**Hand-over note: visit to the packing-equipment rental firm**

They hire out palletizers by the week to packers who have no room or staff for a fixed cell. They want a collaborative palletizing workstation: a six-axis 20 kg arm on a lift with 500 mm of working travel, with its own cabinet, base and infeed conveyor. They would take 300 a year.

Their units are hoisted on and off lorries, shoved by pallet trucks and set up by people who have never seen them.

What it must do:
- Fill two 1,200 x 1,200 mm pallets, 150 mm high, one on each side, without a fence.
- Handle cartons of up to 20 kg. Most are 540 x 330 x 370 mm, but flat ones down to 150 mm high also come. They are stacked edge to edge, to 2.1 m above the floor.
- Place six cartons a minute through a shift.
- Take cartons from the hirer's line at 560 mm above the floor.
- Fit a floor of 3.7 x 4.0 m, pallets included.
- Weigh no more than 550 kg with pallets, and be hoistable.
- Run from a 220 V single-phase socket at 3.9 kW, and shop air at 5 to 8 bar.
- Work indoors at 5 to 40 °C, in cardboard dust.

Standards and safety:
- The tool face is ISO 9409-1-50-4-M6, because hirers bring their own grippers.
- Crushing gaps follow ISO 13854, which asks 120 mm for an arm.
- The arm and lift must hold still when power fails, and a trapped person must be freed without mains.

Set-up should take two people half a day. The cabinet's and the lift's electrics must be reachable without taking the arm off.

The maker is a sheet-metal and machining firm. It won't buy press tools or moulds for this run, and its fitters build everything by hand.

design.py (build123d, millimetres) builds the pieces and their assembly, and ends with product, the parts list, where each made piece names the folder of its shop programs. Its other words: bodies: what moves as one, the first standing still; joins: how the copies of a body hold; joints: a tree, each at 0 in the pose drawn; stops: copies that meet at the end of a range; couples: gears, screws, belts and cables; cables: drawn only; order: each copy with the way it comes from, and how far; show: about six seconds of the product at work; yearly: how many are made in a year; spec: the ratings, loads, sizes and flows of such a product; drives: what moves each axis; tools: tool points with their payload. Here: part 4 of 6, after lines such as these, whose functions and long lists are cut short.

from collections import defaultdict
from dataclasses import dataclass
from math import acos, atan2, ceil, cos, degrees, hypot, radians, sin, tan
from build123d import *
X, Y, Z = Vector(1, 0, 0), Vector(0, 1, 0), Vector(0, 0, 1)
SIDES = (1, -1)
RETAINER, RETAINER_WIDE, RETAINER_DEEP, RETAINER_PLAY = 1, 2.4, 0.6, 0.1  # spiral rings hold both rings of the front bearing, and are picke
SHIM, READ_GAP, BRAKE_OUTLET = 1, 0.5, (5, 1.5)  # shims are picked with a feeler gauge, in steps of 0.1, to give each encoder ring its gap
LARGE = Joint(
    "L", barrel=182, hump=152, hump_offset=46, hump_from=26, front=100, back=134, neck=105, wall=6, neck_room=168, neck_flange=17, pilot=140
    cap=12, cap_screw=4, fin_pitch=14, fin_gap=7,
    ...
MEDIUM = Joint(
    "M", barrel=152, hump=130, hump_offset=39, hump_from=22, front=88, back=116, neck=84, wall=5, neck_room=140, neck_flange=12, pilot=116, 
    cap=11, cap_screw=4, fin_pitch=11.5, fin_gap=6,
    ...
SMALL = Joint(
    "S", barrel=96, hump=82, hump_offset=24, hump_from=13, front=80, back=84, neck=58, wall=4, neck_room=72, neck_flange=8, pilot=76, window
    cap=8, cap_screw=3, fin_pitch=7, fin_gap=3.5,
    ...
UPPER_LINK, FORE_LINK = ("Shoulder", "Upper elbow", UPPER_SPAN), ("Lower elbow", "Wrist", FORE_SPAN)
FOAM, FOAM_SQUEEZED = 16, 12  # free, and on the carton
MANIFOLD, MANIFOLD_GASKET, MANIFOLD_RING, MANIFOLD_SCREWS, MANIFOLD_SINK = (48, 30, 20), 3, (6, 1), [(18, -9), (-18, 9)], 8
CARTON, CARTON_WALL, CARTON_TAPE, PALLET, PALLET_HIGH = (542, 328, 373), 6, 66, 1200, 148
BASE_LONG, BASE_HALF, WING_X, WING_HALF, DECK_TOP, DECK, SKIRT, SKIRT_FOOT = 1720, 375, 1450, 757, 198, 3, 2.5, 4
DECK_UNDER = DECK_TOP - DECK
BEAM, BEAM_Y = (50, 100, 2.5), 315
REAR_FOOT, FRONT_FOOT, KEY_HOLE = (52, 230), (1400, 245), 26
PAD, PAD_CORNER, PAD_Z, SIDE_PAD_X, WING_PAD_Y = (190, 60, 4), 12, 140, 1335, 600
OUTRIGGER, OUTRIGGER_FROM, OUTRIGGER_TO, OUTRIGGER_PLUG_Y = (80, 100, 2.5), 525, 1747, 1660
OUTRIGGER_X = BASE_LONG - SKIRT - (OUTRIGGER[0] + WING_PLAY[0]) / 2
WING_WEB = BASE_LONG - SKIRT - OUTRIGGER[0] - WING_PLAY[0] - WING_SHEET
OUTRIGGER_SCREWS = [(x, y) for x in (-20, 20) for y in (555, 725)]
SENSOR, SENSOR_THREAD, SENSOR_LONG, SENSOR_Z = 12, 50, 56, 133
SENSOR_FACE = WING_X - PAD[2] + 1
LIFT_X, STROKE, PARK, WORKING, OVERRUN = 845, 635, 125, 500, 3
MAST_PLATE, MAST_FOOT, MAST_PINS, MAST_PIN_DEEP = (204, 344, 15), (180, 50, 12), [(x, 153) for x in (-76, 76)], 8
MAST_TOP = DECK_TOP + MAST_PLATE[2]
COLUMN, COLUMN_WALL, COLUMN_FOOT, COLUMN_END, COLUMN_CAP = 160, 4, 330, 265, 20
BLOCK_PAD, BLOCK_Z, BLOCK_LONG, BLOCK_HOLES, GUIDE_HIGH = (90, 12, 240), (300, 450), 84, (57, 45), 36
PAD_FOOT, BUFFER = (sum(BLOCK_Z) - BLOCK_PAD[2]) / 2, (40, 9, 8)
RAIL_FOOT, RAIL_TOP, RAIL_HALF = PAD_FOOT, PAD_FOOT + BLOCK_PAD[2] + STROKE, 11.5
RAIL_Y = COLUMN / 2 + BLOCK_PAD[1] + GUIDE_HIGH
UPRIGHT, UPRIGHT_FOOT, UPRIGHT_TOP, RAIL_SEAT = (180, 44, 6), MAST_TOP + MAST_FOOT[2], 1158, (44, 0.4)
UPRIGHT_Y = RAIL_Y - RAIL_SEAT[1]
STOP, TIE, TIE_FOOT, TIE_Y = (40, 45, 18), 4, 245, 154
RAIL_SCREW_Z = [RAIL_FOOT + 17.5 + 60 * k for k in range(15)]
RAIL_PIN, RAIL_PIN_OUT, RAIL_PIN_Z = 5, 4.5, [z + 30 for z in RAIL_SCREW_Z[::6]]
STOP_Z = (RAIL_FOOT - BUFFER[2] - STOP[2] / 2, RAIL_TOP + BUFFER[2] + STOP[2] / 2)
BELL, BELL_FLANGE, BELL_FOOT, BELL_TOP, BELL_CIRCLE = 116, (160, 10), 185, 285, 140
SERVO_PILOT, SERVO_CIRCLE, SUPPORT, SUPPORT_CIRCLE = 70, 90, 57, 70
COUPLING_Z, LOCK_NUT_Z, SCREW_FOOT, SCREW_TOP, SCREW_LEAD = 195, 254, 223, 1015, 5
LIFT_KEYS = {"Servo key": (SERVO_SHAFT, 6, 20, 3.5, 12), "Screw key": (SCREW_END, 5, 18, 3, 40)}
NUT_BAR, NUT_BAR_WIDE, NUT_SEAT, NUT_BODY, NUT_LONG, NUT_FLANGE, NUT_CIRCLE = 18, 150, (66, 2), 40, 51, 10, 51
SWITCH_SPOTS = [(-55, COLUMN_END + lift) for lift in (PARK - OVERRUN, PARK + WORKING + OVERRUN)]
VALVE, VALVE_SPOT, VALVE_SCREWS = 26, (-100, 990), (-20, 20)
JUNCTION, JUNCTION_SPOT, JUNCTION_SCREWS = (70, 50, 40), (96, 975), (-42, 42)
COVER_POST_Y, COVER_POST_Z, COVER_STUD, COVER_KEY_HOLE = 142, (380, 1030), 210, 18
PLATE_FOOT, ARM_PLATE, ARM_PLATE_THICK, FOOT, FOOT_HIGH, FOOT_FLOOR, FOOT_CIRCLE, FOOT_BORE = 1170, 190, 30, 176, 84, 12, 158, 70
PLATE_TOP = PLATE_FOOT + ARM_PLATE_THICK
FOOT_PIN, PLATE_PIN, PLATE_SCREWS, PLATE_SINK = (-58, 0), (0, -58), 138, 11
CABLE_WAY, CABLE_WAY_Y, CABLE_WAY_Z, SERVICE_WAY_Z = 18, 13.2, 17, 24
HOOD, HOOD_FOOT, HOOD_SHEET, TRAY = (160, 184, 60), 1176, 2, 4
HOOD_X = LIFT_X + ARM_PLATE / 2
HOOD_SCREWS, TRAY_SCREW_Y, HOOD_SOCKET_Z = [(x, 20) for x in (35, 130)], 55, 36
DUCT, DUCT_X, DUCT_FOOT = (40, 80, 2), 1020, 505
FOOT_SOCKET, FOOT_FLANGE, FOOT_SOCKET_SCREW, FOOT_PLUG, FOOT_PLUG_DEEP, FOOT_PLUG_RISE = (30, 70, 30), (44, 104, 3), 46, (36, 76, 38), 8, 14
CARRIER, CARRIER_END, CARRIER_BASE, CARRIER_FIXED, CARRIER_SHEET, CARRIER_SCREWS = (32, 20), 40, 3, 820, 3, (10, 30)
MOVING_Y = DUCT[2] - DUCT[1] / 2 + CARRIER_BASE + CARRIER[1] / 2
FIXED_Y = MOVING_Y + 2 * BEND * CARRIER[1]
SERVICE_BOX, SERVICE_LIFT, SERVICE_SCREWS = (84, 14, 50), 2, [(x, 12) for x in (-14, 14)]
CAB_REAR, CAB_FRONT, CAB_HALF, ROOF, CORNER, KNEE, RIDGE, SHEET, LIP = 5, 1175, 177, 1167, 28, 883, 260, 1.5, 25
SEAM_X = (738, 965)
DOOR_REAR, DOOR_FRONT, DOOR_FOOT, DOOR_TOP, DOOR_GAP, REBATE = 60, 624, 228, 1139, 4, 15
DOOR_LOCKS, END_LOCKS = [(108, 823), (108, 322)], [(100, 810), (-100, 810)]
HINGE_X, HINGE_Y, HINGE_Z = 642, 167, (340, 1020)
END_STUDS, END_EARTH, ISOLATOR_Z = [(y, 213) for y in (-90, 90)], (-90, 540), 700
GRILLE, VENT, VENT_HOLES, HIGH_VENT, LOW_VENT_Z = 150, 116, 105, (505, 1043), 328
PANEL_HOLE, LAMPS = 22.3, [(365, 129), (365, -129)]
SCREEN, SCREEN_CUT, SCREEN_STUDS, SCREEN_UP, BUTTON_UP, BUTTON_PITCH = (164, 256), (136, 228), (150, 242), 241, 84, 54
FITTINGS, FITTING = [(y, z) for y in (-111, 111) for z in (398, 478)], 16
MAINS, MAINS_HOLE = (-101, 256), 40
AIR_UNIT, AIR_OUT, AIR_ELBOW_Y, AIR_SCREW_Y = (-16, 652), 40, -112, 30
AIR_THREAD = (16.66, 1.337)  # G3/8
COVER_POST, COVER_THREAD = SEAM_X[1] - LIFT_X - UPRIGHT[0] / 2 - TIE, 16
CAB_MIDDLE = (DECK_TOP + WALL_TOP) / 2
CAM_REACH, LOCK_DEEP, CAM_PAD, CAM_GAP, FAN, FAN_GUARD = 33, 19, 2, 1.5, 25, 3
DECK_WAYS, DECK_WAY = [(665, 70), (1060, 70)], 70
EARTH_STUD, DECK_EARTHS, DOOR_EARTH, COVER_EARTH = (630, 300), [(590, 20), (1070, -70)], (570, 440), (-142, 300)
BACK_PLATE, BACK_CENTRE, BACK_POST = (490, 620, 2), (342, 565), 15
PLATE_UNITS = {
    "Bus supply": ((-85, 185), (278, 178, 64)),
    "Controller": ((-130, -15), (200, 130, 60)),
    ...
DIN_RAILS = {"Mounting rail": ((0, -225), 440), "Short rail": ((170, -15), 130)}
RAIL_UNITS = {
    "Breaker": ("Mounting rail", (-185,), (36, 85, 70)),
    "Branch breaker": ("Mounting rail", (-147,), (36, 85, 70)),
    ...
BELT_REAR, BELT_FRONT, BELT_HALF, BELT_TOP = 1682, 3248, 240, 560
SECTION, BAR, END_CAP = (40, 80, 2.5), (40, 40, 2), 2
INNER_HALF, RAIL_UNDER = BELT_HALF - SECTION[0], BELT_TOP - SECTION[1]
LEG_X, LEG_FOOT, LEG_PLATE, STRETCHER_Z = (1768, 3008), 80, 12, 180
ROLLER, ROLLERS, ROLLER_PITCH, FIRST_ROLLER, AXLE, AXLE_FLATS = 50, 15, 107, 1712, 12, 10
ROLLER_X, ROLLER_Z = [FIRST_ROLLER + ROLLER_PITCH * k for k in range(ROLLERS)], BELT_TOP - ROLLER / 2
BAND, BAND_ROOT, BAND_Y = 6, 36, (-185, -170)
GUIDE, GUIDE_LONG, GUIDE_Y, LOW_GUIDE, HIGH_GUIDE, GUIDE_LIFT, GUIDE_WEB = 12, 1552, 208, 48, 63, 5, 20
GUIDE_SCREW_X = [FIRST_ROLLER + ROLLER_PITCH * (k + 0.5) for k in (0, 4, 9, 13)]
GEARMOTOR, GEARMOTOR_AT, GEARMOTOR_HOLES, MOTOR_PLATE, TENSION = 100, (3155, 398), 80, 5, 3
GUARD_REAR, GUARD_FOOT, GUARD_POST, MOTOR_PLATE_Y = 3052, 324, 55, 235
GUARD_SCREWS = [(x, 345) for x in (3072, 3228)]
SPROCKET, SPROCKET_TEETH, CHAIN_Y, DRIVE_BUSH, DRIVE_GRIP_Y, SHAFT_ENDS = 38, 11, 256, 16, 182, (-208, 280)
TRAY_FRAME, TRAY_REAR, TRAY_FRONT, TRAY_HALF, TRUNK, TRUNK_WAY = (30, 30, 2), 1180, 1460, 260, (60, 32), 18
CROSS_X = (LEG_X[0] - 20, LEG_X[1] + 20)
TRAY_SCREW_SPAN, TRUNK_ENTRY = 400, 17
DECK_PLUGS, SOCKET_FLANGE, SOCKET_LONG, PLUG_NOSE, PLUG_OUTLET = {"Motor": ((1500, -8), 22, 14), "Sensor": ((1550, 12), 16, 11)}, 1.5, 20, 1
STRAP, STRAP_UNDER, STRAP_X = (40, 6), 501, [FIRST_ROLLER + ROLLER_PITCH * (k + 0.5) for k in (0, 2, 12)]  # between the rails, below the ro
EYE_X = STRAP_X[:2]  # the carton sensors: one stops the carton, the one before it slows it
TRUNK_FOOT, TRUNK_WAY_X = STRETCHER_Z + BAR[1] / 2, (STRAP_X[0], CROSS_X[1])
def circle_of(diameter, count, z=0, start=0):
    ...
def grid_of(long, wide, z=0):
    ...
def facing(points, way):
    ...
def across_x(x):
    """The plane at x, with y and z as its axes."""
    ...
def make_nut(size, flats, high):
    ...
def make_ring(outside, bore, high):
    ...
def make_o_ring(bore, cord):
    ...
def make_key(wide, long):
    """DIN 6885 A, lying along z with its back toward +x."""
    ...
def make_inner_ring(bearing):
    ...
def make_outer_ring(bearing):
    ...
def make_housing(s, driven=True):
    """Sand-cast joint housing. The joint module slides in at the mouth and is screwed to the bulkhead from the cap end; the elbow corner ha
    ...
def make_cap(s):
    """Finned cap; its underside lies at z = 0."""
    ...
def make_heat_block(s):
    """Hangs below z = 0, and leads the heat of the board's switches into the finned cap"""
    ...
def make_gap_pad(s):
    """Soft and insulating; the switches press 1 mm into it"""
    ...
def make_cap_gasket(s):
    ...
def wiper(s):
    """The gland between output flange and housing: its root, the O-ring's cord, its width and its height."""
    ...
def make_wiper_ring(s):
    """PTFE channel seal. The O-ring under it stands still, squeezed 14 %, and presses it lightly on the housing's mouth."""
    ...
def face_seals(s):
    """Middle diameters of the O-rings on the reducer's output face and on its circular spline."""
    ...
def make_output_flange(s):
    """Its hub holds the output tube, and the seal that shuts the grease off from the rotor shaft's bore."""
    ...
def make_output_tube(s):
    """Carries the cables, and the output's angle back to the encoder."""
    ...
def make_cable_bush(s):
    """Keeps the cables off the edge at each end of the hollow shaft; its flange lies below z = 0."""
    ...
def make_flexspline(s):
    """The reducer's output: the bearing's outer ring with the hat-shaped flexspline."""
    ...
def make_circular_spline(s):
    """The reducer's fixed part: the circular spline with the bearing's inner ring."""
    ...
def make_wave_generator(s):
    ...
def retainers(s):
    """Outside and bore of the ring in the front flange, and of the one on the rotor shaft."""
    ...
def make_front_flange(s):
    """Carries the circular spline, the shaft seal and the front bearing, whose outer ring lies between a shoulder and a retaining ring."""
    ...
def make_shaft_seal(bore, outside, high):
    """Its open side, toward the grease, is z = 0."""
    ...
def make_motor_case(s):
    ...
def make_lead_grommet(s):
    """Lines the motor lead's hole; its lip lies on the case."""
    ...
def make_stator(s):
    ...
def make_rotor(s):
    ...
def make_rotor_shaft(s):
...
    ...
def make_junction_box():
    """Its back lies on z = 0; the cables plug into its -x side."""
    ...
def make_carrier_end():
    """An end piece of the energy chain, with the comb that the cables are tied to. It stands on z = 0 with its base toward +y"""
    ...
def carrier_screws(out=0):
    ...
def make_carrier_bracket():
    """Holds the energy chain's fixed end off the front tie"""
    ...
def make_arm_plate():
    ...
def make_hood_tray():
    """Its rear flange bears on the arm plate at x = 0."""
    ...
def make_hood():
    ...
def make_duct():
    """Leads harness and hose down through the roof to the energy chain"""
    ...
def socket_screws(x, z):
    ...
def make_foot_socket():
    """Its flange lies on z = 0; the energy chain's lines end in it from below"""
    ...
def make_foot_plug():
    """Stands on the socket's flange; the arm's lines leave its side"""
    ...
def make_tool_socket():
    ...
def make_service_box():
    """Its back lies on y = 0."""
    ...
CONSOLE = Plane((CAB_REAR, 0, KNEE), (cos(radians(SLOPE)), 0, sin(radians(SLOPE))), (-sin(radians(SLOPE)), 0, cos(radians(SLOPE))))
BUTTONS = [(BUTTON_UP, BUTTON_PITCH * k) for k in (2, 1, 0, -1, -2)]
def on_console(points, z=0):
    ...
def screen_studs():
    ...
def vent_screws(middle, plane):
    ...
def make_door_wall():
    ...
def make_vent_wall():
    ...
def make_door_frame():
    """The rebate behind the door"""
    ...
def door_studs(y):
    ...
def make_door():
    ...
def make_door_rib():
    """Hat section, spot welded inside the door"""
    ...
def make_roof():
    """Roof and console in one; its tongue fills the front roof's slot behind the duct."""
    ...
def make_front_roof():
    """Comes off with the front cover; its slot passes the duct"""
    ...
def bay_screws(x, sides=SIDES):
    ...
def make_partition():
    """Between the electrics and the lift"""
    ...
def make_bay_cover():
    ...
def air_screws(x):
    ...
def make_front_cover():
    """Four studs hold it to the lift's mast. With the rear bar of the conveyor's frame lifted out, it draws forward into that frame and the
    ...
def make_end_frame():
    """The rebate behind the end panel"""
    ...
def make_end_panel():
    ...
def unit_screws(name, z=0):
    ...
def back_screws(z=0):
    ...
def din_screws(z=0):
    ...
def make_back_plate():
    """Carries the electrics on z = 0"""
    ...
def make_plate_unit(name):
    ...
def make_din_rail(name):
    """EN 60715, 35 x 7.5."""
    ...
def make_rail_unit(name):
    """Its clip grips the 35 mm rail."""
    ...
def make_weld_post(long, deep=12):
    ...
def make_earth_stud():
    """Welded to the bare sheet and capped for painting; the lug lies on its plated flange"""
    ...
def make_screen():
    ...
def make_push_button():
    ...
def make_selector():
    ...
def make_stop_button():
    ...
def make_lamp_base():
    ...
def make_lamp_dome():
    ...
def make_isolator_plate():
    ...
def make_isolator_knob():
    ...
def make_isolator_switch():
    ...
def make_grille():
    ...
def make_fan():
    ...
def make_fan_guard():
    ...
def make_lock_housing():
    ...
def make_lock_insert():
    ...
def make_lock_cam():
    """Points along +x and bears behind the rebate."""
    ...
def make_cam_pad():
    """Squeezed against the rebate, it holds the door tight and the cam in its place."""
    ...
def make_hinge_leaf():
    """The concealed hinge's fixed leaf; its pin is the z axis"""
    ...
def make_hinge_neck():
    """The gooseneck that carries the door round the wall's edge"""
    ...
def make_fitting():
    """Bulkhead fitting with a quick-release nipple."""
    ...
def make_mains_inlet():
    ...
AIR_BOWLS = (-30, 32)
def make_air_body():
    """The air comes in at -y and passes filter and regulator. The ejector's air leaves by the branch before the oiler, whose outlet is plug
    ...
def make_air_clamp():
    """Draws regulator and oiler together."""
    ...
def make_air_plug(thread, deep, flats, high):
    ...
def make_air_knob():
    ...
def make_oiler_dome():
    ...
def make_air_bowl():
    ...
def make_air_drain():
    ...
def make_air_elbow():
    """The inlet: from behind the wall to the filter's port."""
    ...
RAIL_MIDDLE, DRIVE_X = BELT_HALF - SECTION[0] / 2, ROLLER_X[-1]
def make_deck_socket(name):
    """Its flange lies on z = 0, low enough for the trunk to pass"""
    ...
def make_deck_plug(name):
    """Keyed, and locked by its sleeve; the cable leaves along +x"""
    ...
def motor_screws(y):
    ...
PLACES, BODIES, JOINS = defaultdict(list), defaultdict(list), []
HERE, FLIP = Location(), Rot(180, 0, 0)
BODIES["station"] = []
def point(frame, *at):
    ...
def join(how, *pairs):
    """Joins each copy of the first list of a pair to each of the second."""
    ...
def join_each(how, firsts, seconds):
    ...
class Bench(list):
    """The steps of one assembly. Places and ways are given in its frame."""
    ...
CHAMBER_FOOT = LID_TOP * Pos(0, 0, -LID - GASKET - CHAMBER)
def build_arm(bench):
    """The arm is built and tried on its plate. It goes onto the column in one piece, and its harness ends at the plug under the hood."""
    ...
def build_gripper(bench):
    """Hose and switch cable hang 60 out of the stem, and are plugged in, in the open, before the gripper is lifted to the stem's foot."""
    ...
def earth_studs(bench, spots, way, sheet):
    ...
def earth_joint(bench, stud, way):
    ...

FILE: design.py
def build_base(bench):
    """The cabinet is screwed on from below, with the base on trestles."""
    w, under, beam_z = Bench(), DECK_UNDER - BEAM[1], DECK_UNDER - BEAM[1] / 2
    deck, (_, outriggers, tray), earths = w.fit("Deck"), deck_screws(), [Vector(x, y, DECK_TOP) for x, y in DECK_EARTHS]
    join("press", (w.screw("Clinch nut M6", [Vector(p) - Z * DECK for p in tray], -Z, 20), deck))
    earth_studs(w, earths, Z, deck)
    wing = w.fit("Wing beam", HERE, -Z)
    beams = w.fit("Long beam", [Pos(SKIRT, k * BEAM_Y, beam_z) for k in SIDES], -Z)
    crosses = w.fit("Cross beam", [Pos(LIFT_X + k * 85, BEAM[0] / 2 - BEAM_Y, beam_z) * Rot(0, 0, 90) for k in SIDES], -Z)
    lugs = [w.fit("Foot lug", [Pos(x, k * y, under) * Rot(0, 0, 90 - 90 * k) for x, y in (REAR_FOOT, FRONT_FOOT)], -Z) for k in SIDES]
    skirts = w.fit("Left skirt", HERE, -Z) + w.fit("Right skirt", HERE, -Z)
    middle = (DECK_UNDER + SKIRT_FOOT) / 2
    ends = w.fit("Rear skirt", Pos(0, 0, middle), -X) + w.fit("Front skirt", Pos(BASE_LONG - SKIRT, 0, middle), X)
    mast = w.fit("Mast plate", Pos(LIFT_X, 0, DECK_TOP), Z)
    for k, skirt in zip(SIDES, skirts):
        join("weld", (w.fit("Pallet pad", Plane((SIDE_PAD_X, k * BASE_HALF, PAD_Z), -k * X, k * Y).location, Z), [skirt]))
        join("press", (w.screw("Clinch nut M4", hatch_screws(WING_X + SKIRT, (k,)), X, 20), [skirt]))
    join("weld", (beams + [rear for rear, _ in lugs], ends[:1]))  # the rear skirt closes the long beams' ends
    join("weld", (beams + crosses + wing + skirts + ends + mast, deck), (crosses + wing, beams), (ends + wing, skirts), (wing, ends[1:]), *zip(lugs, ([b] for b in beams)))  # MAG
    w.fit("Base foot", [Pos(x, k * y, 0) for x, y in (REAR_FOOT, FRONT_FOOT) for k in SIDES], -Z, 150)
    for k, name in zip(SIDES, ("left", "right")):
        h = Bench()
        h.fit("Sensor hatch", Plane((WING_X, k * WING_PAD_Y, PAD_Z), -Y, -X).location)
        h.screw("Pallet sensor", [(SENSOR_FACE, k * WING_PAD_Y, SENSOR_Z)], -X, 80)
        h.screw("Thin nut M12x1", [(WING_X, k * WING_PAD_Y, SENSOR_Z)], X, 70)
        w.take(name + " hatch", h, -X, 80)
    w.screw("Flat screw M4x12", hatch_screws(WING_X - PAD[2]), -X, 30)
    join("press", (w.fit("Plug", [Pos(REAR_FOOT[0], k * REAR_FOOT[1], DECK_TOP) for k in SIDES], Z, 30), deck))
    join("press", (w.fit("Deck grommet", [Pos(x, y, DECK_TOP) for x, y in DECK_WAYS], Z, 30), deck))
    for spot in earths:
        earth_joint(w, spot, Z)
    for name, (spot, size, _) in DECK_PLUGS.items():
        through_panel(w, [name + " socket"], Pos(*spot, DECK_TOP), f"Ring nut M{size}", thick=DECK)
    bench.take("base", w)
    for k, name in zip(SIDES, ("left", "right")):
        o = Bench(frame=Pos(OUTRIGGER_X, 0, 0) * Rot(0, 0, 90 - 90 * k))
        tube = o.fit("Outrigger", Pos(0, 0, DECK_UNDER - OUTRIGGER[1] / 2))
        join("weld", (o.fit("Shoe", Pos(0, OUTRIGGER_TO, 0), Y, 80), tube))
        join("press", (o.fit("Plug", Pos(0, OUTRIGGER_PLUG_Y, DECK_UNDER), Z, 30), tube))
        join("stake", (o.screw("Rivet nut M6", [(x, y, DECK_UNDER) for x, y in OUTRIGGER_SCREWS], Z, 30), tube))
        bench.take(name + " outrigger", o, k * Y, 300)
    bench.screw("Button screw M6x16", outriggers, Z, 40)


def key_screw(bench, key, travel):
    """The set screw that bears on a key's back."""
    bench.screw("Set screw M6x6", [key_place(key) + X * (LIFT_KEYS[key][1] + 6)], X, travel, "lift screw")

def build_lift(bench):
    """Column, screw and drive are built lying down; the column is wound up its screw to reach the bell's screws."""
    axis, turns, front = Pos(LIFT_X, 0, 0), [Rot(0, 0, 90 - 90 * k) for k in SIDES], UPRIGHT[0] / 2 + TIE
    c = Bench("column", axis)
    column = c.fit("Column")
    cap, bar = c.fit("Column cap", Pos(0, 0, PLATE_FOOT), Z, 40), c.fit("Nut bar", HERE, -Z, 40)
    skirt = c.fit("Column skirt", HERE, -Z, 40)
    join("weld", (cap + bar, column), (skirt, bar))
    for turned, k in zip(turns, SIDES):
        join("weld", (c.fit("Block pad", turned, k * Y, 40), column + skirt))
    for turned in turns:
        g = Bench("column", axis * turned)
        g.put(g.set_out("Guide rail", HERE, "station") + g.set_out("Guide block", [Pos(0, 0, z) for z in BLOCK_Z]), Y, 60)
        g.screw("Screw M6x25", block_screws(RAIL_Y - GUIDE_HIGH + 14), Y, 60)
        c += g
    c.put(c.set_out("Ball screw", HERE, "lift screw") + c.set_out("Ball nut", Pos(0, 0, COLUMN_FOOT)), -Z, 800)
    c.screw("Screw M6x20", nut_screws(COLUMN_FOOT - NUT_FLANGE), -Z, 120)
    d = Bench("station", axis)
    d.fit("Motor bell")
    d.put(d.set_out("Support housing", Pos(0, 0, BELL_TOP)) + d.set_out("Support sleeve", Pos(0, 0, BELL_TOP), "lift screw"), Z, 40)
    d.screw("Screw M6x25", circle_of(SUPPORT_CIRCLE, 4, BELL_TOP + 14, 45), Z, 40)
    c.take("bell", d, -Z, 100)
    c.fit("Lock nut", Pos(0, 0, LOCK_NUT_Z), -Z, 100, "lift screw")
    c.fit("Screw key", Pos(key_place("Screw key")), body="lift screw", path=[X * 6, -Z * 80])
    m = Bench("lift screw", axis)
    m.put(m.set_out("Lift servo", Pos(0, 0, BELL_FOOT), "station") + m.set_out("Lift servo shaft", Pos(0, 0, BELL_FOOT)))
    m.fit("Servo key", Pos(key_place("Servo key")), X, 40)
    m.fit("Coupling", Pos(0, 0, COUPLING_Z), Z, 60)
    key_screw(m, "Servo key", 40)
    c.take("lift motor", m, -Z, 100)
    c.screw("Screw M6x20", circle_of(SERVO_CIRCLE, 4, BELL_FOOT - 8, 45), -Z, 180, "station")
    key_screw(c, "Screw key", 70)
    b = Bench("station", axis)
    b.take("column", c, Z, 250)
    b.screw_under("Screw M8x20", bell_screws(MAST_TOP + BELL_FLANGE[1]), 25, outward)
    for turned, name in zip(turns, ("left", "right")):
        u, g = Bench("station", axis * turned), Bench("station", axis * turned)
        upright, foot = u.fit("Upright"), u.fit("Upright foot", Pos(0, 0, MAST_TOP), -Z, 40)
        join("weld", (upright, foot))
        join("press", (u.screw(f"Dowel {RAIL_PIN}x12", rail_pins(RAIL_Y - RAIL_PIN_OUT), Y, 60), upright))
        stops = u.fit("Stop block", [Pos(0, 0, z) for z in STOP_Z], -Y, 40)
        u.screw("Screw M8x20", [p for z in STOP_Z for p in stop_screws(z)], Y, 80)
        join_each("glue", u.fit("Buffer", [Pos(0, 0, z) for z in (RAIL_FOOT - BUFFER[2], RAIL_TOP)], -Y, 40), stops)
        g.take(name + " upright", u, Y, 100)
        join("press", (g.screw("Dowel 8x20", mast_pins(MAST_TOP - MAST_PIN_DEEP), Z, 40), foot))
        g.screw("Screw M10x25", mast_screws(UPRIGHT_FOOT), Z, 40)
        g.screw("Screw M6x16", [(0, UPRIGHT_Y + UPRIGHT[2], z) for z in RAIL_SCREW_Z], Y, 80)
        b += g
    for turned in turns:
        g = Bench("station", axis * turned)
        g.fit("Tie", HERE, X, 40)
        g.screw("Screw M6x10", tie_screws(front), X, 40)
        b += g
    b.fit("Lift switch", facing([(COLUMN / 2 + 3, y, z) for y, z in SWITCH_SPOTS], -X), X, 80)
    b.screw("Thin nut M12x1", [(front, y, z) for y, z in SWITCH_SPOTS], X, 70)
    b.fit("Valve", Plane((front, *VALVE_SPOT), Z, X).location, X, 40)
    b.screw("Screw M4x30", valve_screws(front + VALVE), X, 80)
    b.fit("Junction box", Plane((front, *JUNCTION_SPOT), Z, X).location, X, 40)
    b.screw("Screw M4x6", junction_screws(front + 2), X, 80)
    b.fit("Carrier bracket", HERE, X, 40)
    b.screw("Screw M4x8", bracket_screws(front + CARRIER_SHEET), X, 120)
    fixed = Vector(DUCT_X - LIFT_X, FIXED_Y, CARRIER_FIXED)
    b.fit("Carrier end", Pos(fixed), X, 40)
    b.screw("Button screw M4x8", [fixed + p for p in carrier_screws(CARRIER_SHEET)], Y, 40)
    bench += b


BACK = Plane((BACK_CENTRE[0], SHEET + BACK_POST + BACK_PLATE[2] - CAB_HALF, BACK_CENTRE[1]), -X, Y).location
VENT_FACE, LOW_VENT_FACE = Plane((HIGH_VENT[0], -CAB_HALF, HIGH_VENT[1]), X, -Y).location, Plane((CAB_REAR, 0, LOW_VENT_Z), -Y, -X).location
EARTH, PANEL_EARTH = Vector(EARTH_STUD[0], SHEET - CAB_HALF, EARTH_STUD[1]), Vector(CAB_REAR + SHEET, *END_EARTH)
LEAF_EARTH, FRONT_EARTH = Vector(DOOR_EARTH[0], CAB_HALF - SHEET, DOOR_EARTH[1]), Vector(SEAM_X[1] + SHEET, *COVER_EARTH)
DOOR_LOCK_FACES = [Plane((x, CAB_HALF, z), -X, Y).location for x, z in DOOR_LOCKS]
END_LOCK_FACES = [Plane((CAB_REAR, y, z), Y * (y / abs(y)), -X).location for y, z in END_LOCKS]


def through_panel(bench, pieces, face, nut, body="station", thick=SHEET):
    """A unit that goes through a panel from outside, and its nut behind."""
    b = Bench(body, face)
    b.put([name for piece in pieces for name in (b.set_out(piece) if isinstance(piece, str) else b.set_out(piece[0], HERE, piece[1]))], Z, 60)
    b.fit(nut, Pos(0, 0, -thick) * FLIP, -Z, 40)
    bench += b


def lock_cam(bench, face, body):
    b = Bench(body, face)
    b.put(b.set_out("Lock cam") + b.set_out("Cam pad"), -Z, 70)
    b.screw("Screw M5x8", [(0, 0, -LOCK_DEEP - 3)], -Z, 60)
    bench += b


def build_electrics():
    b = Bench("station", BACK)
    back = b.fit("Back plate")
    join("press", (b.screw("Clinch nut M4", [p for name in PLATE_UNITS for p in unit_screws(name, -BACK_PLATE[2])] + din_screws(-BACK_PLATE[2]), -Z, 20), back))
    for name, (spot, _) in PLATE_UNITS.items():
        b.fit(name, Pos(*spot), Z, 40)
        b.screw("Screw M4x6", unit_screws(name, 2), Z, 170)
    rails = {name: b.fit(name, Pos(*spot), Z, 40) for name, (spot, _) in DIN_RAILS.items()}
    for name, (rail, spots, _) in RAIL_UNITS.items():
        (_, v), long = DIN_RAILS[rail]
        for u in spots:
            join("clamp", (b.fit(name, Pos(u, v), X, long + 60), rails[rail]))
    b.screw("Screw M4x6", din_screws(1), Z, 140)
    return b


def build_front_cover(bench):
    """It goes on after the arm, once the energy chain is hung and its lines are plugged into junction box and valve."""
    f = Bench()
    front = f.fit("Front cover")
    earth_studs(f, [FRONT_EARTH], X, front)
    join("weld", (f.fit("Cover post", facing(cover_screws(SEAM_X[1]), -X), -X, 40) + f.fit("Front roof", HERE, Z, 30), front))
    f.screw(f"Rod M6x{COVER_STUD}", cover_screws(SEAM_X[1] - COVER_POST + COVER_THREAD - 4 - COVER_STUD), -X, 40)
    earth_joint(f, FRONT_EARTH, X)
    for y, z in FITTINGS:
        through_panel(f, ["Air fitting"], Plane((CAB_FRONT, y, z), z_dir=X).location, "Ring nut M16")
    through_panel(f, ["Mains inlet"], Plane((CAB_FRONT, *MAINS), z_dir=X).location, "Ring nut M40")
    a = Bench("station", Pos(CAB_FRONT, *AIR_UNIT))
    regulator, oiler = (Pos(AIR_OUT, y, 0) for y in AIR_BOWLS)
    a.put(a.set_out("Air unit") + a.set_out("Air knob", regulator) + a.set_out("Oiler dome", oiler) + a.set_out("Air bowl", [regulator, oiler]) + a.set_out("Air drain", regulator) + a.set_out("Air elbow")
          + a.set_out("Air clamp") + a.set_out("Outlet plug", facing([(AIR_OUT, 60, 0)], Y)) + a.set_out("Gauge plug", facing([(AIR_OUT + 31, AIR_BOWLS[0], 0)], X)), X, 60)
    f += a
    f.screw("Screw M5x10", air_screws(CAB_FRONT - SHEET), -X, 40)
    f.screw("Bulkhead nut", [(CAB_FRONT - SHEET, AIR_ELBOW_Y, AIR_UNIT[1])], -X, 40)
    bench.take("front cover", f, path=[X * 260, Z * 10, X * 150, Y * 1500])
    door_open = {name: Y * 900 for body in ("door", "lock 1", "lock 2") for name in BODIES[body]}
    for spot in cover_screws(LIFT_X - UPRIGHT[0] / 2 - TIE):
        bench.fit("Nut M6", facing([spot], -X), path=[-X * 40, Y * (60 - spot.Y), -X * 160, Y * 400], aside=door_open)


def build_cabinet(bench):
    w, walls = Bench(), [Vector(p) + Z * SHEET for p in deck_screws()[0]]
    door_wall = w.fit("Door wall")
    join("press", (w.screw("Clinch nut M6", walls[::2], Z, 20), door_wall))
    frame = w.fit("Door frame", HERE, -Y, 40)
    join("weld", (frame, door_wall))  # spot welds
    for z in HINGE_Z:
        at = Pos(HINGE_X, HINGE_Y, z)
        join("weld", (w.put(w.set_out("Hinge leaf", at) + w.set_out("Hinge neck", at, "door"), -Y, 60)[:1], frame))
    partition = w.fit("Partition", HERE, X, 40)
    v = Bench()
    vent_wall = v.fit("Vent wall")
    join("press", (v.screw("Clinch nut M6", walls[1::2], Z, 20), vent_wall))
    earth_studs(v, [EARTH], Y, vent_wall)
    join("weld", (v.fit("Back post", [BACK * Pos(p) for p in back_screws(-BACK_PLATE[2] - BACK_POST)], Y, 40), vent_wall))  # projection welds
    w.take("vent wall", v, -Y, 60)
    end_frame, roof = w.fit("End frame", HERE, -Z, 700), w.fit("Roof", HERE, Z, 60)
    join("weld", (partition + end_frame + roof, door_wall + vent_wall), (partition, roof))  # TIG, dressed flush
    for x, y in LAMPS:
        through_panel(w, ["Lamp base", "Lamp dome"], Pos(x, y, ROOF), "Ring nut M22")
    for spot, piece in zip(BUTTONS, ("Selector", "Push button", "Push button", "Push button", "Stop button")):
        through_panel(w, [piece], CONSOLE.location * Pos(*spot), "Ring nut M22")
    w.fit("Touch screen", CONSOLE.location * Pos(SCREEN_UP, 0), CONSOLE.z_dir, 60)
    w.screw("Nut M4", on_console(screen_studs(), -SHEET), -CONSOLE.z_dir, 50)
    g = Bench("station", VENT_FACE)
    g.fit("Grille", HERE, Z, 30)
    g.fit("Fan", Pos(0, 0, -SHEET) * Rot(180, 0, 0), -Z, 60)
    g.fit("Fan guard", Pos(0, 0, -SHEET - FAN - FAN_GUARD), -Z, 60)
    g.screw("Screw M4x35", grid_of(VENT_HOLES, VENT_HOLES, -SHEET - FAN - FAN_GUARD), -Z, 60)
    w += g
    close_cabinet(w)
    hang_door(w)
    bench.take("cabinet", w, Z, 1000)
    bench.screw("Screw M6x10", [p - Z * (SHEET + DECK) for p in walls], -Z, 40)


def close_cabinet(bench):
    for k, name in zip(SIDES, ("left", "right")):
        c = Bench(frame=HERE if k > 0 else Pos(0, 0, 2 * CAB_MIDDLE) * Rot(180, 0, 0))
        cover = c.fit("Bay cover")
        join("press", (c.screw("Clinch nut M4", bay_screws(SEAM_X[0] + SHEET, (1,)), X, 30), cover))
        bench.take(name + " bay cover", c, k * Y, 60)
        bench.fit("Screw M4x8", facing(bay_screws(SEAM_X[0] - SHEET, (k,)), -X), path=[-X * 30, -k * Y * 60])
    earth_joint(bench, EARTH, Y)
    bench.take("electrics", build_electrics(), Y, 420)
    bench.screw("Screw M6x10", [point(BACK, p) for p in back_screws()], Y, 400)
    e = Bench()
    panel = e.fit("End panel")
    join("press", (e.screw("Clinch stud M5x10", [(CAB_REAR, y, z) for y, z in END_STUDS], X, 30), panel))
    earth_studs(e, [PANEL_EARTH], X, panel)
    earth_joint(e, PANEL_EARTH, X)
    for face in END_LOCK_FACES:
        through_panel(e, ["Lock housing", "Lock insert"], face, "Ring nut M22")
    face = Plane((CAB_REAR, 0, ISOLATOR_Z), -Y, -X).location
    e.put(e.set_out("Isolator plate", face) + e.set_out("Isolator knob", face), -X, 30)
    e.fit("Isolator switch", face * Pos(0, 0, -SHEET), X, 30)
    e.fit("Grille", LOW_VENT_FACE, -X, 30)
    e.screw("Screw M4x6", vent_screws((0, LOW_VENT_Z), across_x(CAB_REAR + SHEET)), X, 30)
    bench.take("end panel", e, -X, 100)
    bench.screw("Nut M5", [(CAB_REAR + 2 * SHEET, y, z) for y, z in END_STUDS], X, 20)
    for face in END_LOCK_FACES:
        lock_cam(bench, face, "station")


def hang_door(bench):
    d = Bench("door")
    door = d.fit("Door")
    join("press", (d.screw("Clinch stud M5x10", door_studs(CAB_HALF), -Y, 30), door))
    join("weld", (d.fit("Door rib", Pos(380, CAB_HALF - SHEET, DOOR_FOOT + 35), -Y, 40), door))
    earth_studs(d, [LEAF_EARTH], -Y, door)
    earth_joint(d, LEAF_EARTH, -Y)
    for k, face in enumerate(DOOR_LOCK_FACES, 1):
        through_panel(d, ["Lock housing", ("Lock insert", f"lock {k}")], face, "Ring nut M22", "door")
    bench.take("door", d, Y, 60)
    bench.screw("Nut M5", door_studs(CAB_HALF - SHEET - 3), -Y, 60, "door")
    for k, face in enumerate(DOOR_LOCK_FACES, 1):
        lock_cam(bench, face, f"lock {k}")


def build_foot(bench):
    b = Bench("column", Pos(LIFT_X, 0, 0))
    arm_plate = b.fit("Arm plate", Pos(0, 0, PLATE_FOOT))
    for piece, spot in (("Dowel 8x50", FOOT_PIN), ("Dowel 8x32", PLATE_PIN)):
        join("press", (b.fit(piece, Pos(*spot, PLATE_FOOT - 10), Z, 80), arm_plate))
    join("press", (b.screw("Trunk grommet", [(ARM_PLATE / 2, k * CABLE_WAY_Y, PLATE_FOOT + CABLE_WAY_Z) for k in SIDES], X, 20), arm_plate))
    b.fit("Service socket", Pos(0, ARM_PLATE / 2, PLATE_FOOT + SERVICE_LIFT), Y, 30)
    b.screw("Screw M5x16", [(x, ARM_PLATE / 2 + SERVICE_BOX[1] - 7, PLATE_FOOT + SERVICE_LIFT + z) for x, z in SERVICE_SCREWS], Y, 40)
    b.fit("Foot", Pos(0, 0, PLATE_TOP), Z, 40)
    b.screw("Screw M10x40", foot_screws(PLATE_FOOT + PLATE_SINK), -Z, 60)
    bench += b
    hood_at, duct_at = Pos(HOOD_X, 0, HOOD_FOOT), Pos(DUCT_X - HOOD_X, 0, DUCT_FOOT - HOOD_FOOT)
    t, h, b = Bench("column", hood_at), Bench("column", hood_at), Bench("column", hood_at)
    tray = t.fit("Hood tray")
    join("weld", (tray, t.fit("Cable duct", duct_at, -Z, 40)))
    t.fit("Foot socket", Pos(DUCT_X - HOOD_X, 0, TRAY), Z, 50)
    t.screw("Screw M4x8", socket_screws(DUCT_X - HOOD_X, TRAY + FOOT_FLANGE[2]), Z, 50)
    moving = duct_at * Pos(0, MOVING_Y) * Rot(0, 0, 180)
    t.fit("Carrier end", moving, -Z, 60)
    t.screw("Button screw M4x6", [point(moving, p) for p in carrier_screws(DUCT[2])], -Y, 30)
    b.take("duct", t, X, 60)
    b.screw("Screw M6x16", [(TRAY, k * TRAY_SCREW_Y, 14) for k in SIDES], X, 200)
    b.fit("Foot plug", Pos(DUCT_X - HOOD_X, 0, TRAY + FOOT_FLANGE[2]), Z, 30)
    h.fit("Hood")
    through_panel(h, ["Tool socket"], hood_at * Plane((HOOD[0], 0, HOOD_SOCKET_Z), Y, X).location, "Ring nut M16", "column", HOOD_SHEET)
    b.take("hood", h, Z, 80)
    for k in SIDES:
        b.screw("Button screw M4x6", [(x, k * HOOD[1] / 2, z) for x, z in HOOD_SCREWS], k * Y, 30)
    bench += b


def across(x, y, z):
    """A place whose z runs along +y and whose y points down."""
    return Plane((x, y, z), X, Y).location


def build_conveyor(bench):
    w, sides = Bench(), []
    for k, name in zip(SIDES, ("Drive rail", "Idle rail")):
        s, y = Bench(), k * RAIL_MIDDLE
        rail = s.fit(name)
        caps = [s.fit("Rail cap", Pos(x, y, BELT_TOP - SECTION[1] / 2), way, 20)[0] for x, way in ((BELT_REAR, -X), (BELT_FRONT - END_CAP, X))]
        legs = s.fit("Leg", [Pos(x, y, LEG_FOOT + LEG_PLATE) for x in LEG_X], -Z, 40)
        join_each("weld", s.fit("Leg plate", [Pos(x, y, LEG_FOOT) for x in LEG_X], -Z, 40), legs)
        join("weld", (caps + legs, rail), (s.fit("Stretcher", Pos(sum(LEG_X) / 2, y, STRETCHER_Z), k * Y, 60), legs))
        join("stake", (s.screw("Rivet nut M4", [(x, k * GUIDE_Y, BELT_TOP) for x in GUIDE_SCREW_X], Z, 20), rail))
        if k > 0:
            join("weld", (s.fit("Motor plate", HERE, -Z, 40), rail))
        sides.append((s, legs))
    w.take("drive side", sides[0][0])
    bars = w.fit("Cross bar", [Pos(x, 0, STRETCHER_Z) * Rot(0, 0, 90) for x in CROSS_X], -Y, 40)
    straps = w.fit("Rail strap", [Pos(x, 0, STRAP_UNDER) for x in STRAP_X], -Y, 40)
    w.take("idle side", sides[1][0], -Y, 60)
    join("weld", (straps, ["Drive rail-1", "Idle rail-1"]), *(([bar], [legs[n] for _, legs in sides]) for n, bar in enumerate(bars)))
    trunk = w.fit("Cable trunk", Pos(TRAY_FRONT, 0, TRUNK_FOOT), Z, 60)
    wide, tray_z, middle = TRAY_FRAME[0] / 2, DECK_TOP + TRAY_FRAME[1] / 2, (TRAY_REAR + TRAY_FRONT) / 2
    front = w.fit("Tray end", Pos(TRAY_FRONT - wide, 0, tray_z) * Rot(0, 0, -90), -X, 40)
    flanks = w.fit("Tray side", [Pos(middle, k * (TRAY_HALF - wide), tray_z) * Rot(0, 0, 90 - 90 * k) for k in SIDES], Z, 60)
    join("weld", (trunk, bars + front), (flanks, front))
    join("press", (w.screw("Trunk grommet", [(x, TRUNK[0] / 2, TRUNK_FOOT + TRUNK_ENTRY) for x in TRUNK_WAY_X], Y, 20), trunk))
    w.fit("Conveyor foot", [Pos(x, k * RAIL_MIDDLE, 0) for x in LEG_X for k in SIDES], -Z, 60)
    w.fit("Carton sensor", [Pos(x, 0, STRAP_UNDER + SENSOR_THREAD) for x in EYE_X], Z, 100)
    w.screw("Thin nut M12x1", [(x, 0, STRAP_UNDER + STRAP[1]) for x in EYE_X], Z, 100)
    for y, way, rail in ((INNER_HALF, -Y, "Drive rail-1"), (BELT_HALF, Y, "Drive rail-1"), (-INNER_HALF, Y, "Idle rail-1")):
        join("press", (w.screw("Drive bush", [(DRIVE_X, y, ROLLER_Z)], way, 30), [rail]))
    for k, x in enumerate(ROLLER_X[:-1], 1):
        axle, _ = w.put(w.set_out("Roller axle", across(x, 0, ROLLER_Z)) + w.set_out("Roller", across(x, 0, ROLLER_Z), f"roller {k}"), Z, 70)
        join("rests", ([axle], ["Drive rail-1", "Idle rail-1"]))
    drive, last = across(DRIVE_X, 0, ROLLER_Z), f"roller {ROLLERS}"
    w.fit("Drive roller", drive, Z, 70, last)
    w.fit("Drive shaft", drive, Y, 520, last)
    w.screw("Set screw M6x10", [(DRIVE_X, DRIVE_GRIP_Y, ROLLER_Z - AXLE / 2 - 9)], -Z, 40, last)
    for k, x in enumerate(ROLLER_X[:-1]):  # each belt is laid round two rollers and butt-welded, 10 % short
        w.fit("Round belt", across(x, BAND_Y[k % 2], ROLLER_Z), in_place="threaded")
    motor = across(GEARMOTOR_AT[0], MOTOR_PLATE_Y - MOTOR_PLATE, GEARMOTOR_AT[1])
    w.put(w.set_out("Gearmotor", motor) + w.set_out("Gearmotor shaft", motor, "gearmotor"), -Y, 70)
    w.screw("Screw M6x16", motor_screws(MOTOR_PLATE_Y), Y, 60)
    for (x, z), body in (((DRIVE_X, ROLLER_Z), last), (GEARMOTOR_AT, "gearmotor")):
        w.fit("Sprocket", across(x, CHAIN_Y, z), Y, 40, body)
        w.screw("Set screw M6x6", [(x, CHAIN_Y + 11, z - AXLE / 2 - 5)], -Z, 30, body)
    w.fit("Chain", Plane((GEARMOTOR_AT[0], CHAIN_Y, GEARMOTOR_AT[1]), (DRIVE_X - GEARMOTOR_AT[0], 0, ROLLER_Z - GEARMOTOR_AT[1]), Y).location, in_place="threaded")
    g = Bench()
    guard = g.fit("Guard")
    join("weld", (g.fit("Guard post", facing([(x, MOTOR_PLATE_Y + GUARD_POST, z) for x, z in GUARD_SCREWS], -Y), -Y, 70), guard))
    w.take("guard", g, Y, 70)
    w.screw("Screw M6x16", [(x, MOTOR_PLATE_Y - MOTOR_PLATE, z) for x, z in GUARD_SCREWS], -Y, 40)
    w.fit("Low guide", Pos(0, -GUIDE_Y, BELT_TOP), Z, 40)
    w.fit("Guide spacer", [Pos(x, GUIDE_Y, BELT_TOP) for x in GUIDE_SCREW_X], Z, 20)
    w.fit("High guide", Pos(0, GUIDE_Y, BELT_TOP + GUIDE_LIFT), Z, 40)
    w.screw("Screw M4x30", [(x, -GUIDE_Y, BELT_TOP + GUIDE_WEB) for x in GUIDE_SCREW_X], Z, 90)
    w.screw("Screw M4x35", [(x, GUIDE_Y, BELT_TOP + GUIDE_LIFT + GUIDE_WEB) for x in GUIDE_SCREW_X], Z, 90)
    bench.take("conveyor", w, path=[Z * 5, X * 600])
    bench.fit("Tray end", Pos(TRAY_REAR + wide, 0, tray_z) * Rot(0, 0, 90), Z, 40)
    bench.screw("Screw M6x10", [Vector(p) + Z * TRAY_FRAME[2] for p in deck_screws()[2]], Z, 60)
    for name, (spot, _, _) in DECK_PLUGS.items():
        bench.fit(name + " plug", Pos(*spot, DECK_TOP), Z, 60)


ORDER = Bench()
build_base(ORDER)
build_lift(ORDER)
build_cabinet(ORDER)
build_arm(ORDER)
build_front_cover(ORDER)
build_gripper(ORDER)
build_conveyor(ORDER)
for side in SIDES:
    ORDER.fit("Pallet", Pos(WING_X - PAD[2] - PALLET / 2, side * (BASE_HALF + PAD[2] + PALLET / 2), 0), -X, 1500)
ORDER.fit("Carton", CHAMBER_FOOT * Pos(0, 0, -FOAM_SQUEEZED), X, 1600, "tool")


def copies(piece, solid):
    return [place * solid for place in PLACES[piece]]


if __name__ == "__main__":
    assembly = Compound(children=[
        *copies("Deck", make_deck()),  # Deck
        *copies("Long beam", make_beam(WING_WEB - SKIRT)),  # Long beam
        *copies("Cross beam", make_beam(2 * BEAM_Y - BEAM[0])),  # Cross beam
        *copies("Foot lug", make_foot_lug()),  # Foot lug
        *copies("Wing beam", make_wing_beam()),  # Wing beam
        *copies("Left skirt", make_side_skirt(1)),  # Left skirt
        *copies("Right skirt", make_side_skirt(-1)),  # Right skirt
        *copies("Rear skirt", make_end_skirt(BASE_HALF)),  # Rear skirt
        *copies("Front skirt", make_end_skirt(WING_HALF)),  # Front skirt
        *copies("Mast plate", make_mast_plate()),  # Mast plate
        *copies("Pallet pad", make_pallet_pad()),  # Pallet pad
        *copies("Sensor hatch", make_sensor_hatch()),  # Sensor hatch
        *copies("Base foot", make_levelling_foot(16, 70, 16, 130)),  # Base foot
        *copies("Pallet sensor", make_sensor()),  # Pallet sensor
        *copies("Plug", make_plug()),  # Plug
        *copies("Deck grommet", make_grommet(DECK_WAY, 4, 2 * DECK)),  # Deck grommet
        *copies("Earth stud", make_earth_stud()),  # Earth stud
        *copies("Earth lug", make_ring(10, 5.3, 1)),  # Earth lug
        *copies("Toothed washer", make_ring(10, 5.3, 0.6)),  # Toothed washer
        *copies("Motor socket", make_deck_socket("Motor")),  # Motor socket
        *copies("Sensor socket", make_deck_socket("Sensor")),  # Sensor socket
        *copies("Motor plug", make_deck_plug("Motor")),  # Motor plug
        *copies("Sensor plug", make_deck_plug("Sensor")),  # Sensor plug
        *copies("Outrigger", make_outrigger()),  # Outrigger
        *copies("Shoe", make_shoe()),  # Shoe
        *copies("Ball screw", make_ball_screw()),  # Ball screw
        *copies("Ball nut", make_ball_nut()),  # Ball nut
        *copies("Nut bar", make_nut_bar()),  # Nut bar

        *copies("Motor bell", make_motor_bell()),  # Motor bell
        *copies("Support housing", make_support_housing()),  # Support housing
        *copies("Support sleeve", make_support_sleeve()),  # Support sleeve
        *copies("Lock nut", make_nut(20, 30, 11)),  # Lock nut
        *copies("Lift servo", make_servo()),  # Lift servo
        *copies("Lift servo shaft", make_servo_shaft()),  # Lift servo shaft
        *copies("Coupling", make_coupling()),  # Coupling
        *copies("Servo key", make_key(*LIFT_KEYS["Servo key"][1:3])),  # Servo key
        *copies("Screw key", make_key(*LIFT_KEYS["Screw key"][1:3])),  # Screw key
        *copies("Column", make_column()),  # Column
        *copies("Column skirt", make_column_skirt()),  # Column skirt
        *copies("Column cap", make_column_cap()),  # Column cap
        *copies("Block pad", make_block_pad()),  # Block pad
        *copies("Guide rail", make_guide_rail()),  # Guide rail
        *copies("Guide block", make_guide_block()),  # Guide block
        *copies("Upright", make_upright()),  # Upright
        *copies("Upright foot", make_upright_foot()),  # Upright foot
        *copies("Stop block", make_stop_block()),  # Stop block
        *copies("Buffer", make_buffer()),  # Buffer
        *copies("Tie", make_tie()),  # Tie
        *copies("Lift switch", make_sensor()),  # Lift switch
        *copies("Valve", make_valve()),  # Valve
        *copies("Junction box", make_junction_box()),  # Junction box
        *copies("Carrier bracket", make_carrier_bracket()),  # Carrier bracket
        *copies("Carrier end", make_carrier_end()),  # Carrier end
        *copies("Front cover", make_front_cover()),  # Front cover
        *copies("Cover post", make_weld_post(COVER_POST, COVER_THREAD)),  # Cover post
        *copies("Front roof", make_front_roof()),  # Front roof
        *copies("Trunk grommet", make_grommet(TRUNK_WAY, 2, 2 * SHEET)),  # Trunk grommet
        *copies("Air fitting", make_fitting()),  # Air fitting
        *copies("Mains inlet", make_mains_inlet()),  # Mains inlet
        *copies("Air unit", make_air_body()),  # Air unit
        *copies("Air knob", make_air_knob()),  # Air knob
        *copies("Oiler dome", make_oiler_dome()),  # Oiler dome
        *copies("Air bowl", make_air_bowl()),  # Air bowl
        *copies("Air drain", make_air_drain()),  # Air drain
        *copies("Air elbow", make_air_elbow()),  # Air elbow
        *copies("Air clamp", make_air_clamp()),  # Air clamp
        *copies("Outlet plug", make_air_plug(AIR_THREAD[0], 8, 22, 14)),  # Outlet plug
        *copies("Gauge plug", make_air_plug(12, 5, 17, 3)),  # Gauge plug
        *copies("Bulkhead nut", make_nut(AIR_THREAD[0], 22, 5)),  # Bulkhead nut
        *copies("Door wall", make_door_wall()),  # Door wall
        *copies("Door frame", make_door_frame()),  # Door frame
        *copies("Hinge leaf", make_hinge_leaf()),  # Hinge leaf
        *copies("Hinge neck", make_hinge_neck()),  # Hinge neck
        *copies("Partition", make_partition()),  # Partition
        *copies("Vent wall", make_vent_wall()),  # Vent wall
        *copies("Back post", make_weld_post(BACK_POST)),  # Back post
        *copies("End frame", make_end_frame()),  # End frame
        *copies("Roof", make_roof()),  # Roof
        *copies("Lamp base", make_lamp_base()),  # Lamp base
        *copies("Lamp dome", make_lamp_dome()),  # Lamp dome
        *copies("Selector", make_selector()),  # Selector
        *copies("Push button", make_push_button()),  # Push button
        *copies("Stop button", make_stop_button()),  # Stop button
        *copies("Touch screen", make_screen()),  # Touch screen
        *copies("Grille", make_grille()),  # Grille
        *copies("Fan", make_fan()),  # Fan
        *copies("Fan guard", make_fan_guard()),  # Fan guard
        *copies("Bay cover", make_bay_cover()),  # Bay cover
        *copies("Back plate", make_back_plate()),  # Back plate
        *copies("Bus supply", make_plate_unit("Bus supply")),  # Bus supply
        *copies("Controller", make_plate_unit("Controller")),  # Controller
        *copies("Lift drive", make_plate_unit("Lift drive")),  # Lift drive
        *copies("Conveyor drive", make_plate_unit("Conveyor drive")),  # Conveyor drive
        *copies("Brake shunt", make_plate_unit("Brake shunt")),  # Brake shunt
        *copies("Mains filter", make_plate_unit("Mains filter")),  # Mains filter
        *copies("Mounting rail", make_din_rail("Mounting rail")),  # Mounting rail
        *copies("Short rail", make_din_rail("Short rail")),  # Short rail
        *copies("Breaker", make_rail_unit("Breaker")),  # Breaker
        *copies("Branch breaker", make_rail_unit("Branch breaker")),  # Branch breaker
        *copies("Logic supply", make_rail_unit("Logic supply")),  # Logic supply
        *copies("Safety relay", make_rail_unit("Safety relay")),  # Safety relay
        *copies("Contactor", make_rail_unit("Contactor")),  # Contactor
        *copies("IO module", make_rail_unit("IO module")),  # IO module
        *copies("Terminal row", make_rail_unit("Terminal row")),  # Terminal row
        *copies("Shoulder breaker", make_rail_unit("Shoulder breaker")),  # Shoulder breaker
        *copies("Elbow breaker", make_rail_unit("Elbow breaker")),  # Elbow breaker
        *copies("Wrist breaker", make_rail_unit("Wrist breaker")),  # Wrist breaker
        *copies("Release unit", make_rail_unit("Release unit")),  # Release unit
        *copies("End panel", make_end_panel()),  # End panel
        *copies("Lock housing", make_lock_housing()),  # Lock housing
        *copies("Lock insert", make_lock_insert()),  # Lock insert
        *copies("Isolator plate", make_isolator_plate()),  # Isolator plate
        *copies("Isolator knob", make_isolator_knob()),  # Isolator knob
        *copies("Isolator switch", make_isolator_switch()),  # Isolator switch
        *copies("Lock cam", make_lock_cam()),  # Lock cam
        *copies("Cam pad", make_cam_pad()),  # Cam pad
        *copies("Door", make_door()),  # Door
        *copies("Door rib", make_door_rib()),  # Door rib
        *copies("Arm plate", make_arm_plate()),  # Arm plate
        *copies("Service socket", make_service_box()),  # Service socket
        *copies("Foot", make_foot()),  # Foot
        *copies("Hood tray", make_hood_tray()),  # Hood tray
        *copies("Cable duct", make_duct()),  # Cable duct
        *copies("Foot socket", make_foot_socket()),  # Foot socket
        *copies("Foot plug", make_foot_plug()),  # Foot plug
        *copies("Hood", make_hood()),  # Hood
        *copies("Tool socket", make_tool_socket()),  # Tool socket
        *copies("Front flange L", make_front_flange(LARGE)),  # Front flange L
        *copies("Shaft seal L", make_shaft_seal(*LARGE.seal)),  # Shaft seal L
        *copies("Nose seal L", make_shaft_seal(*LARGE.nose_seal)),  # Nose seal L
        *copies("Front bearing outer L", make_outer_ring(LARGE.front_bearing)),  # Front bearing outer L
        *copies("Front bearing inner L", make_inner_ring(LARGE.front_bearing)),  # Front bearing inner L
        *copies("Bore retainer L", make_ring(*retainers(LARGE)[0], RETAINER)),  # Bore retainer L
        *copies("Shaft retainer L", make_ring(*retainers(LARGE)[1], RETAINER)),  # Shaft retainer L
        *copies("Rotor shaft L", make_rotor_shaft(LARGE)),  # Rotor shaft L
        *copies("Rotor L", make_rotor(LARGE)),  # Rotor L
        *copies("Tail bearing outer L", make_outer_ring(LARGE.tail_bearing)),  # Tail bearing outer L
        *copies("Tail bearing inner L", make_inner_ring(LARGE.tail_bearing)),  # Tail bearing inner L
        *copies("Circular spline L", make_circular_spline(LARGE)),  # Circular spline L
        *copies("Flexspline L", make_flexspline(LARGE)),  # Flexspline L
        *copies("Wave generator L", make_wave_generator(LARGE)),  # Wave generator L
        *copies("Spline O-ring L", make_o_ring(face_seals(LARGE)[1] - LARGE.cord, LARGE.cord)),  # Spline O-ring L
        *copies("Output O-ring L", make_o_ring(face_seals(LARGE)[0] - LARGE.cord, LARGE.cord)),  # Output O-ring L
        *copies("Motor case L", make_motor_case(LARGE)),  # Motor case L
        *copies("Stator L", make_stator(LARGE)),  # Stator L
        *copies("Lead grommet L", make_lead_grommet(LARGE)),  # Lead grommet L
        *copies("Rear bearing outer L", make_outer_ring(LARGE.rear_bearing)),  # Rear bearing outer L
        *copies("Rear bearing inner L", make_inner_ring(LARGE.rear_bearing)),  # Rear bearing inner L
        *copies("Wave washer L", make_wave_washer(LARGE)),  # Wave washer L
        *copies("Rear flange L", make_rear_flange(LARGE)),  # Rear flange L
        *copies("Brake L", make_brake(LARGE)),  # Brake L
        *copies("Brake disc L", make_brake_disc(LARGE)),  # Brake disc L
        *copies("Motor ring L", make_motor_ring(LARGE)),  # Motor ring L
        *copies("Output flange L", make_output_flange(LARGE)),  # Output flange L
        *copies("Output tube L", make_output_tube(LARGE)),  # Output tube L
        *copies("Cable bush L", make_cable_bush(LARGE)),  # Cable bush L
        *copies("Wiper O-ring L", make_o_ring(*wiper(LARGE)[:2])),  # Wiper O-ring L
        *copies("Wiper ring L", make_wiper_ring(LARGE)),  # Wiper ring L
        *copies("Collar O-ring L", make_o_ring(*collar_ring(LARGE))),  # Collar O-ring L
        *copies("Ring shim L", make_ring(LARGE.tube + 3, LARGE.tube + 0.1, SHIM)),  # Ring shim L
        *copies("Output ring L", make_output_ring(LARGE)),  # Output ring L
        *copies("Encoder reader L", make_encoder_reader(LARGE)),  # Encoder reader L
        *copies("Shoulder housing", make_housing(LARGE)),  # Shoulder housing
        *copies("Drive board L", make_drive_board(LARGE)),  # Drive board L
        *copies("Cap gasket L", make_cap_gasket(LARGE)),  # Cap gasket L
        *copies("Cap L", make_cap(LARGE)),  # Cap L
        *copies("Heat block L", make_heat_block(LARGE)),  # Heat block L
        *copies("Gap pad L", make_gap_pad(LARGE)),  # Gap pad L
        *copies("Shoulder socket", make_socket("Shoulder")),  # Shoulder socket
        *copies("Shoulder collar", make_collar("Shoulder")),  # Shoulder collar
        *copies("Elbow housing", make_housing(MEDIUM)),  # Elbow housing
        *copies("Upper elbow socket", make_socket("Upper elbow")),  # Upper elbow socket
        *copies("Upper elbow collar", make_collar("Upper elbow")),  # Upper elbow collar
        *copies("Upper arm tube", make_link_tube(*UPPER_LINK)),  # Upper arm tube
        *copies("Elbow corner", make_housing(MEDIUM, driven=False)),  # Elbow corner
        *copies("Front flange M", make_front_flange(MEDIUM)),  # Front flange M
        *copies("Shaft seal M", make_shaft_seal(*MEDIUM.seal)),  # Shaft seal M
        *copies("Nose seal M", make_shaft_seal(*MEDIUM.nose_seal)),  # Nose seal M
        *copies("Front bearing outer M", make_outer_ring(MEDIUM.front_bearing)),  # Front bearing outer M
        *copies("Front bearing inner M", make_inner_ring(MEDIUM.front_bearing)),  # Front bearing inner M
        *copies("Bore retainer M", make_ring(*retainers(MEDIUM)[0], RETAINER)),  # Bore retainer M
        *copies("Shaft retainer M", make_ring(*retainers(MEDIUM)[1], RETAINER)),  # Shaft retainer M
        *copies("Rotor shaft M", make_rotor_shaft(MEDIUM)),  # Rotor shaft M
        *copies("Rotor M", make_rotor(MEDIUM)),  # Rotor M
        *copies("Tail bearing outer M", make_outer_ring(MEDIUM.tail_bearing)),  # Tail bearing outer M
        *copies("Tail bearing inner M", make_inner_ring(MEDIUM.tail_bearing)),  # Tail bearing inner M
        *copies("Circular spline M", make_circular_spline(MEDIUM)),  # Circular spline M
        *copies("Flexspline M", make_flexspline(MEDIUM)),  # Flexspline M
        *copies("Wave generator M", make_wave_generator(MEDIUM)),  # Wave generator M
        *copies("Spline O-ring M", make_o_ring(face_seals(MEDIUM)[1] - MEDIUM.cord, MEDIUM.cord)),  # Spline O-ring M
        *copies("Output O-ring M", make_o_ring(face_seals(MEDIUM)[0] - MEDIUM.cord, MEDIUM.cord)),  # Output O-ring M
        *copies("Motor case M", make_motor_case(MEDIUM)),  # Motor case M
        *copies("Stator M", make_stator(MEDIUM)),  # Stator M
        *copies("Lead grommet M", make_lead_grommet(MEDIUM)),  # Lead grommet M
        *copies("Rear bearing outer M", make_outer_ring(MEDIUM.rear_bearing)),  # Rear bearing outer M
        *copies("Rear bearing inner M", make_inner_ring(MEDIUM.rear_bearing)),  # Rear bearing inner M
        *copies("Wave washer M", make_wave_washer(MEDIUM)),  # Wave washer M
        *copies("Rear flange M", make_rear_flange(MEDIUM)),  # Rear flange M
        *copies("Brake M", make_brake(MEDIUM)),  # Brake M
        *copies("Brake disc M", make_brake_disc(MEDIUM)),  # Brake disc M
        *copies("Motor ring M", make_motor_ring(MEDIUM)),  # Motor ring M
        *copies("Output flange M", make_output_flange(MEDIUM)),  # Output flange M
        *copies("Output tube M", make_output_tube(MEDIUM)),  # Output tube M
        *copies("Cable bush M", make_cable_bush(MEDIUM)),  # Cable bush M
        *copies("Wiper O-ring M", make_o_ring(*wiper(MEDIUM)[:2])),  # Wiper O-ring M
        *copies("Wiper ring M", make_wiper_ring(MEDIUM)),  # Wiper ring M
        *copies("Collar O-ring M", make_o_ring(*collar_ring(MEDIUM))),  # Collar O-ring M
        *copies("Ring shim M", make_ring(MEDIUM.tube + 3, MEDIUM.tube + 0.1, SHIM)),  # Ring shim M
        *copies("Output ring M", make_output_ring(MEDIUM)),  # Output ring M
        *copies("Encoder reader M", make_encoder_reader(MEDIUM)),  # Encoder reader M
        *copies("Cap gasket M", make_cap_gasket(MEDIUM)),  # Cap gasket M
        *copies("Cap M", make_cap(MEDIUM)),  # Cap M
        *copies("Heat block M", make_heat_block(MEDIUM)),  # Heat block M
        *copies("Lower elbow socket", make_socket("Lower elbow")),  # Lower elbow socket
        *copies("Lower elbow collar", make_collar("Lower elbow")),  # Lower elbow collar
        *copies("Wrist housing", make_housing(SMALL)),  # Wrist housing
        *copies("Wrist socket", make_socket("Wrist")),  # Wrist socket
        *copies("Wrist collar", make_collar("Wrist")),  # Wrist collar
        *copies("Forearm tube", make_link_tube(*FORE_LINK)),  # Forearm tube
        *copies("Front flange S", make_front_flange(SMALL)),  # Front flange S
        *copies("Shaft seal S", make_shaft_seal(*SMALL.seal)),  # Shaft seal S
        *copies("Nose seal S", make_shaft_seal(*SMALL.nose_seal)),  # Nose seal S
        *copies("Front bearing outer S", make_outer_ring(SMALL.front_bearing)),  # Front bearing outer S
        *copies("Front bearing inner S", make_inner_ring(SMALL.front_bearing)),  # Front bearing inner S
        *copies("Bore retainer S", make_ring(*retainers(SMALL)[0], RETAINER)),  # Bore retainer S
        *copies("Shaft retainer S", make_ring(*retainers(SMALL)[1], RETAINER)),  # Shaft retainer S
        *copies("Rotor shaft S", make_rotor_shaft(SMALL)),  # Rotor shaft S
        *copies("Rotor S", make_rotor(SMALL)),  # Rotor S
        *copies("Tail bearing outer S", make_outer_ring(SMALL.tail_bearing)),  # Tail bearing outer S
        *copies("Tail bearing inner S", make_inner_ring(SMALL.tail_bearing)),  # Tail bearing inner S
        *copies("Circular spline S", make_circular_spline(SMALL)),  # Circular spline S
        *copies("Flexspline S", make_flexspline(SMALL)),  # Flexspline S
        *copies("Wave generator S", make_wave_generator(SMALL)),  # Wave generator S
        *copies("Spline O-ring S", make_o_ring(face_seals(SMALL)[1] - SMALL.cord, SMALL.cord)),  # Spline O-ring S
        *copies("Output O-ring S", make_o_ring(face_seals(SMALL)[0] - SMALL.cord, SMALL.cord)),  # Output O-ring S
        *copies("Motor case S", make_motor_case(SMALL)),  # Motor case S
        *copies("Stator S", make_stator(SMALL)),  # Stator S
        *copies("Lead grommet S", make_lead_grommet(SMALL)),  # Lead grommet S
        *copies("Rear bearing outer S", make_outer_ring(SMALL.rear_bearing)),  # Rear bearing outer S
        *copies("Rear bearing inner S", make_inner_ring(SMALL.rear_bearing)),  # Rear bearing inner S
        *copies("Wave washer S", make_wave_washer(SMALL)),  # Wave washer S
        *copies("Rear flange S", make_rear_flange(SMALL)),  # Rear flange S
        *copies("Brake S", make_brake(SMALL)),  # Brake S
        *copies("Brake disc S", make_brake_disc(SMALL)),  # Brake disc S
        *copies("Motor ring S", make_motor_ring(SMALL)),  # Motor ring S
        *copies("Output flange S", make_output_flange(SMALL)),  # Output flange S
        *copies("Output tube S", make_output_tube(SMALL)),  # Output tube S
        *copies("Cable bush S", make_cable_bush(SMALL)),  # Cable bush S
        *copies("Wiper O-ring S", make_o_ring(*wiper(SMALL)[:2])),  # Wiper O-ring S
        *copies("Wiper ring S", make_wiper_ring(SMALL)),  # Wiper ring S
        *copies("Collar O-ring S", make_o_ring(*collar_ring(SMALL))),  # Collar O-ring S
        *copies("Ring shim S", make_ring(SMALL.tube + 3, SMALL.tube + 0.1, SHIM)),  # Ring shim S
        *copies("Output ring S", make_output_ring(SMALL)),  # Output ring S
        *copies("Encoder reader S", make_encoder_reader(SMALL)),  # Encoder reader S
        *copies("Drive board S", make_drive_board(SMALL)),  # Drive board S
        *copies("Cap gasket S", make_cap_gasket(SMALL)),  # Cap gasket S
        *copies("Cap S", make_cap(SMALL)),  # Cap S
        *copies("Heat block S", make_heat_block(SMALL)),  # Heat block S
        *copies("Gap pad S", make_gap_pad(SMALL)),  # Gap pad S
        *copies("Tool flange", make_tool_flange()),  # Tool flange
        *copies("Stem", make_stem()),  # Stem
        *copies("Gripper lid", make_lid()),  # Gripper lid
        *copies("Manifold", make_manifold()),  # Manifold
        *copies("Manifold gasket", make_manifold_gasket()),  # Manifold gasket
        *copies("Manifold O-ring", make_o_ring(*MANIFOLD_RING)),  # Manifold O-ring
        *copies("Hose union", make_hose_union()),  # Hose union
        *copies("Air nipple", make_air_nipple()),  # Air nipple
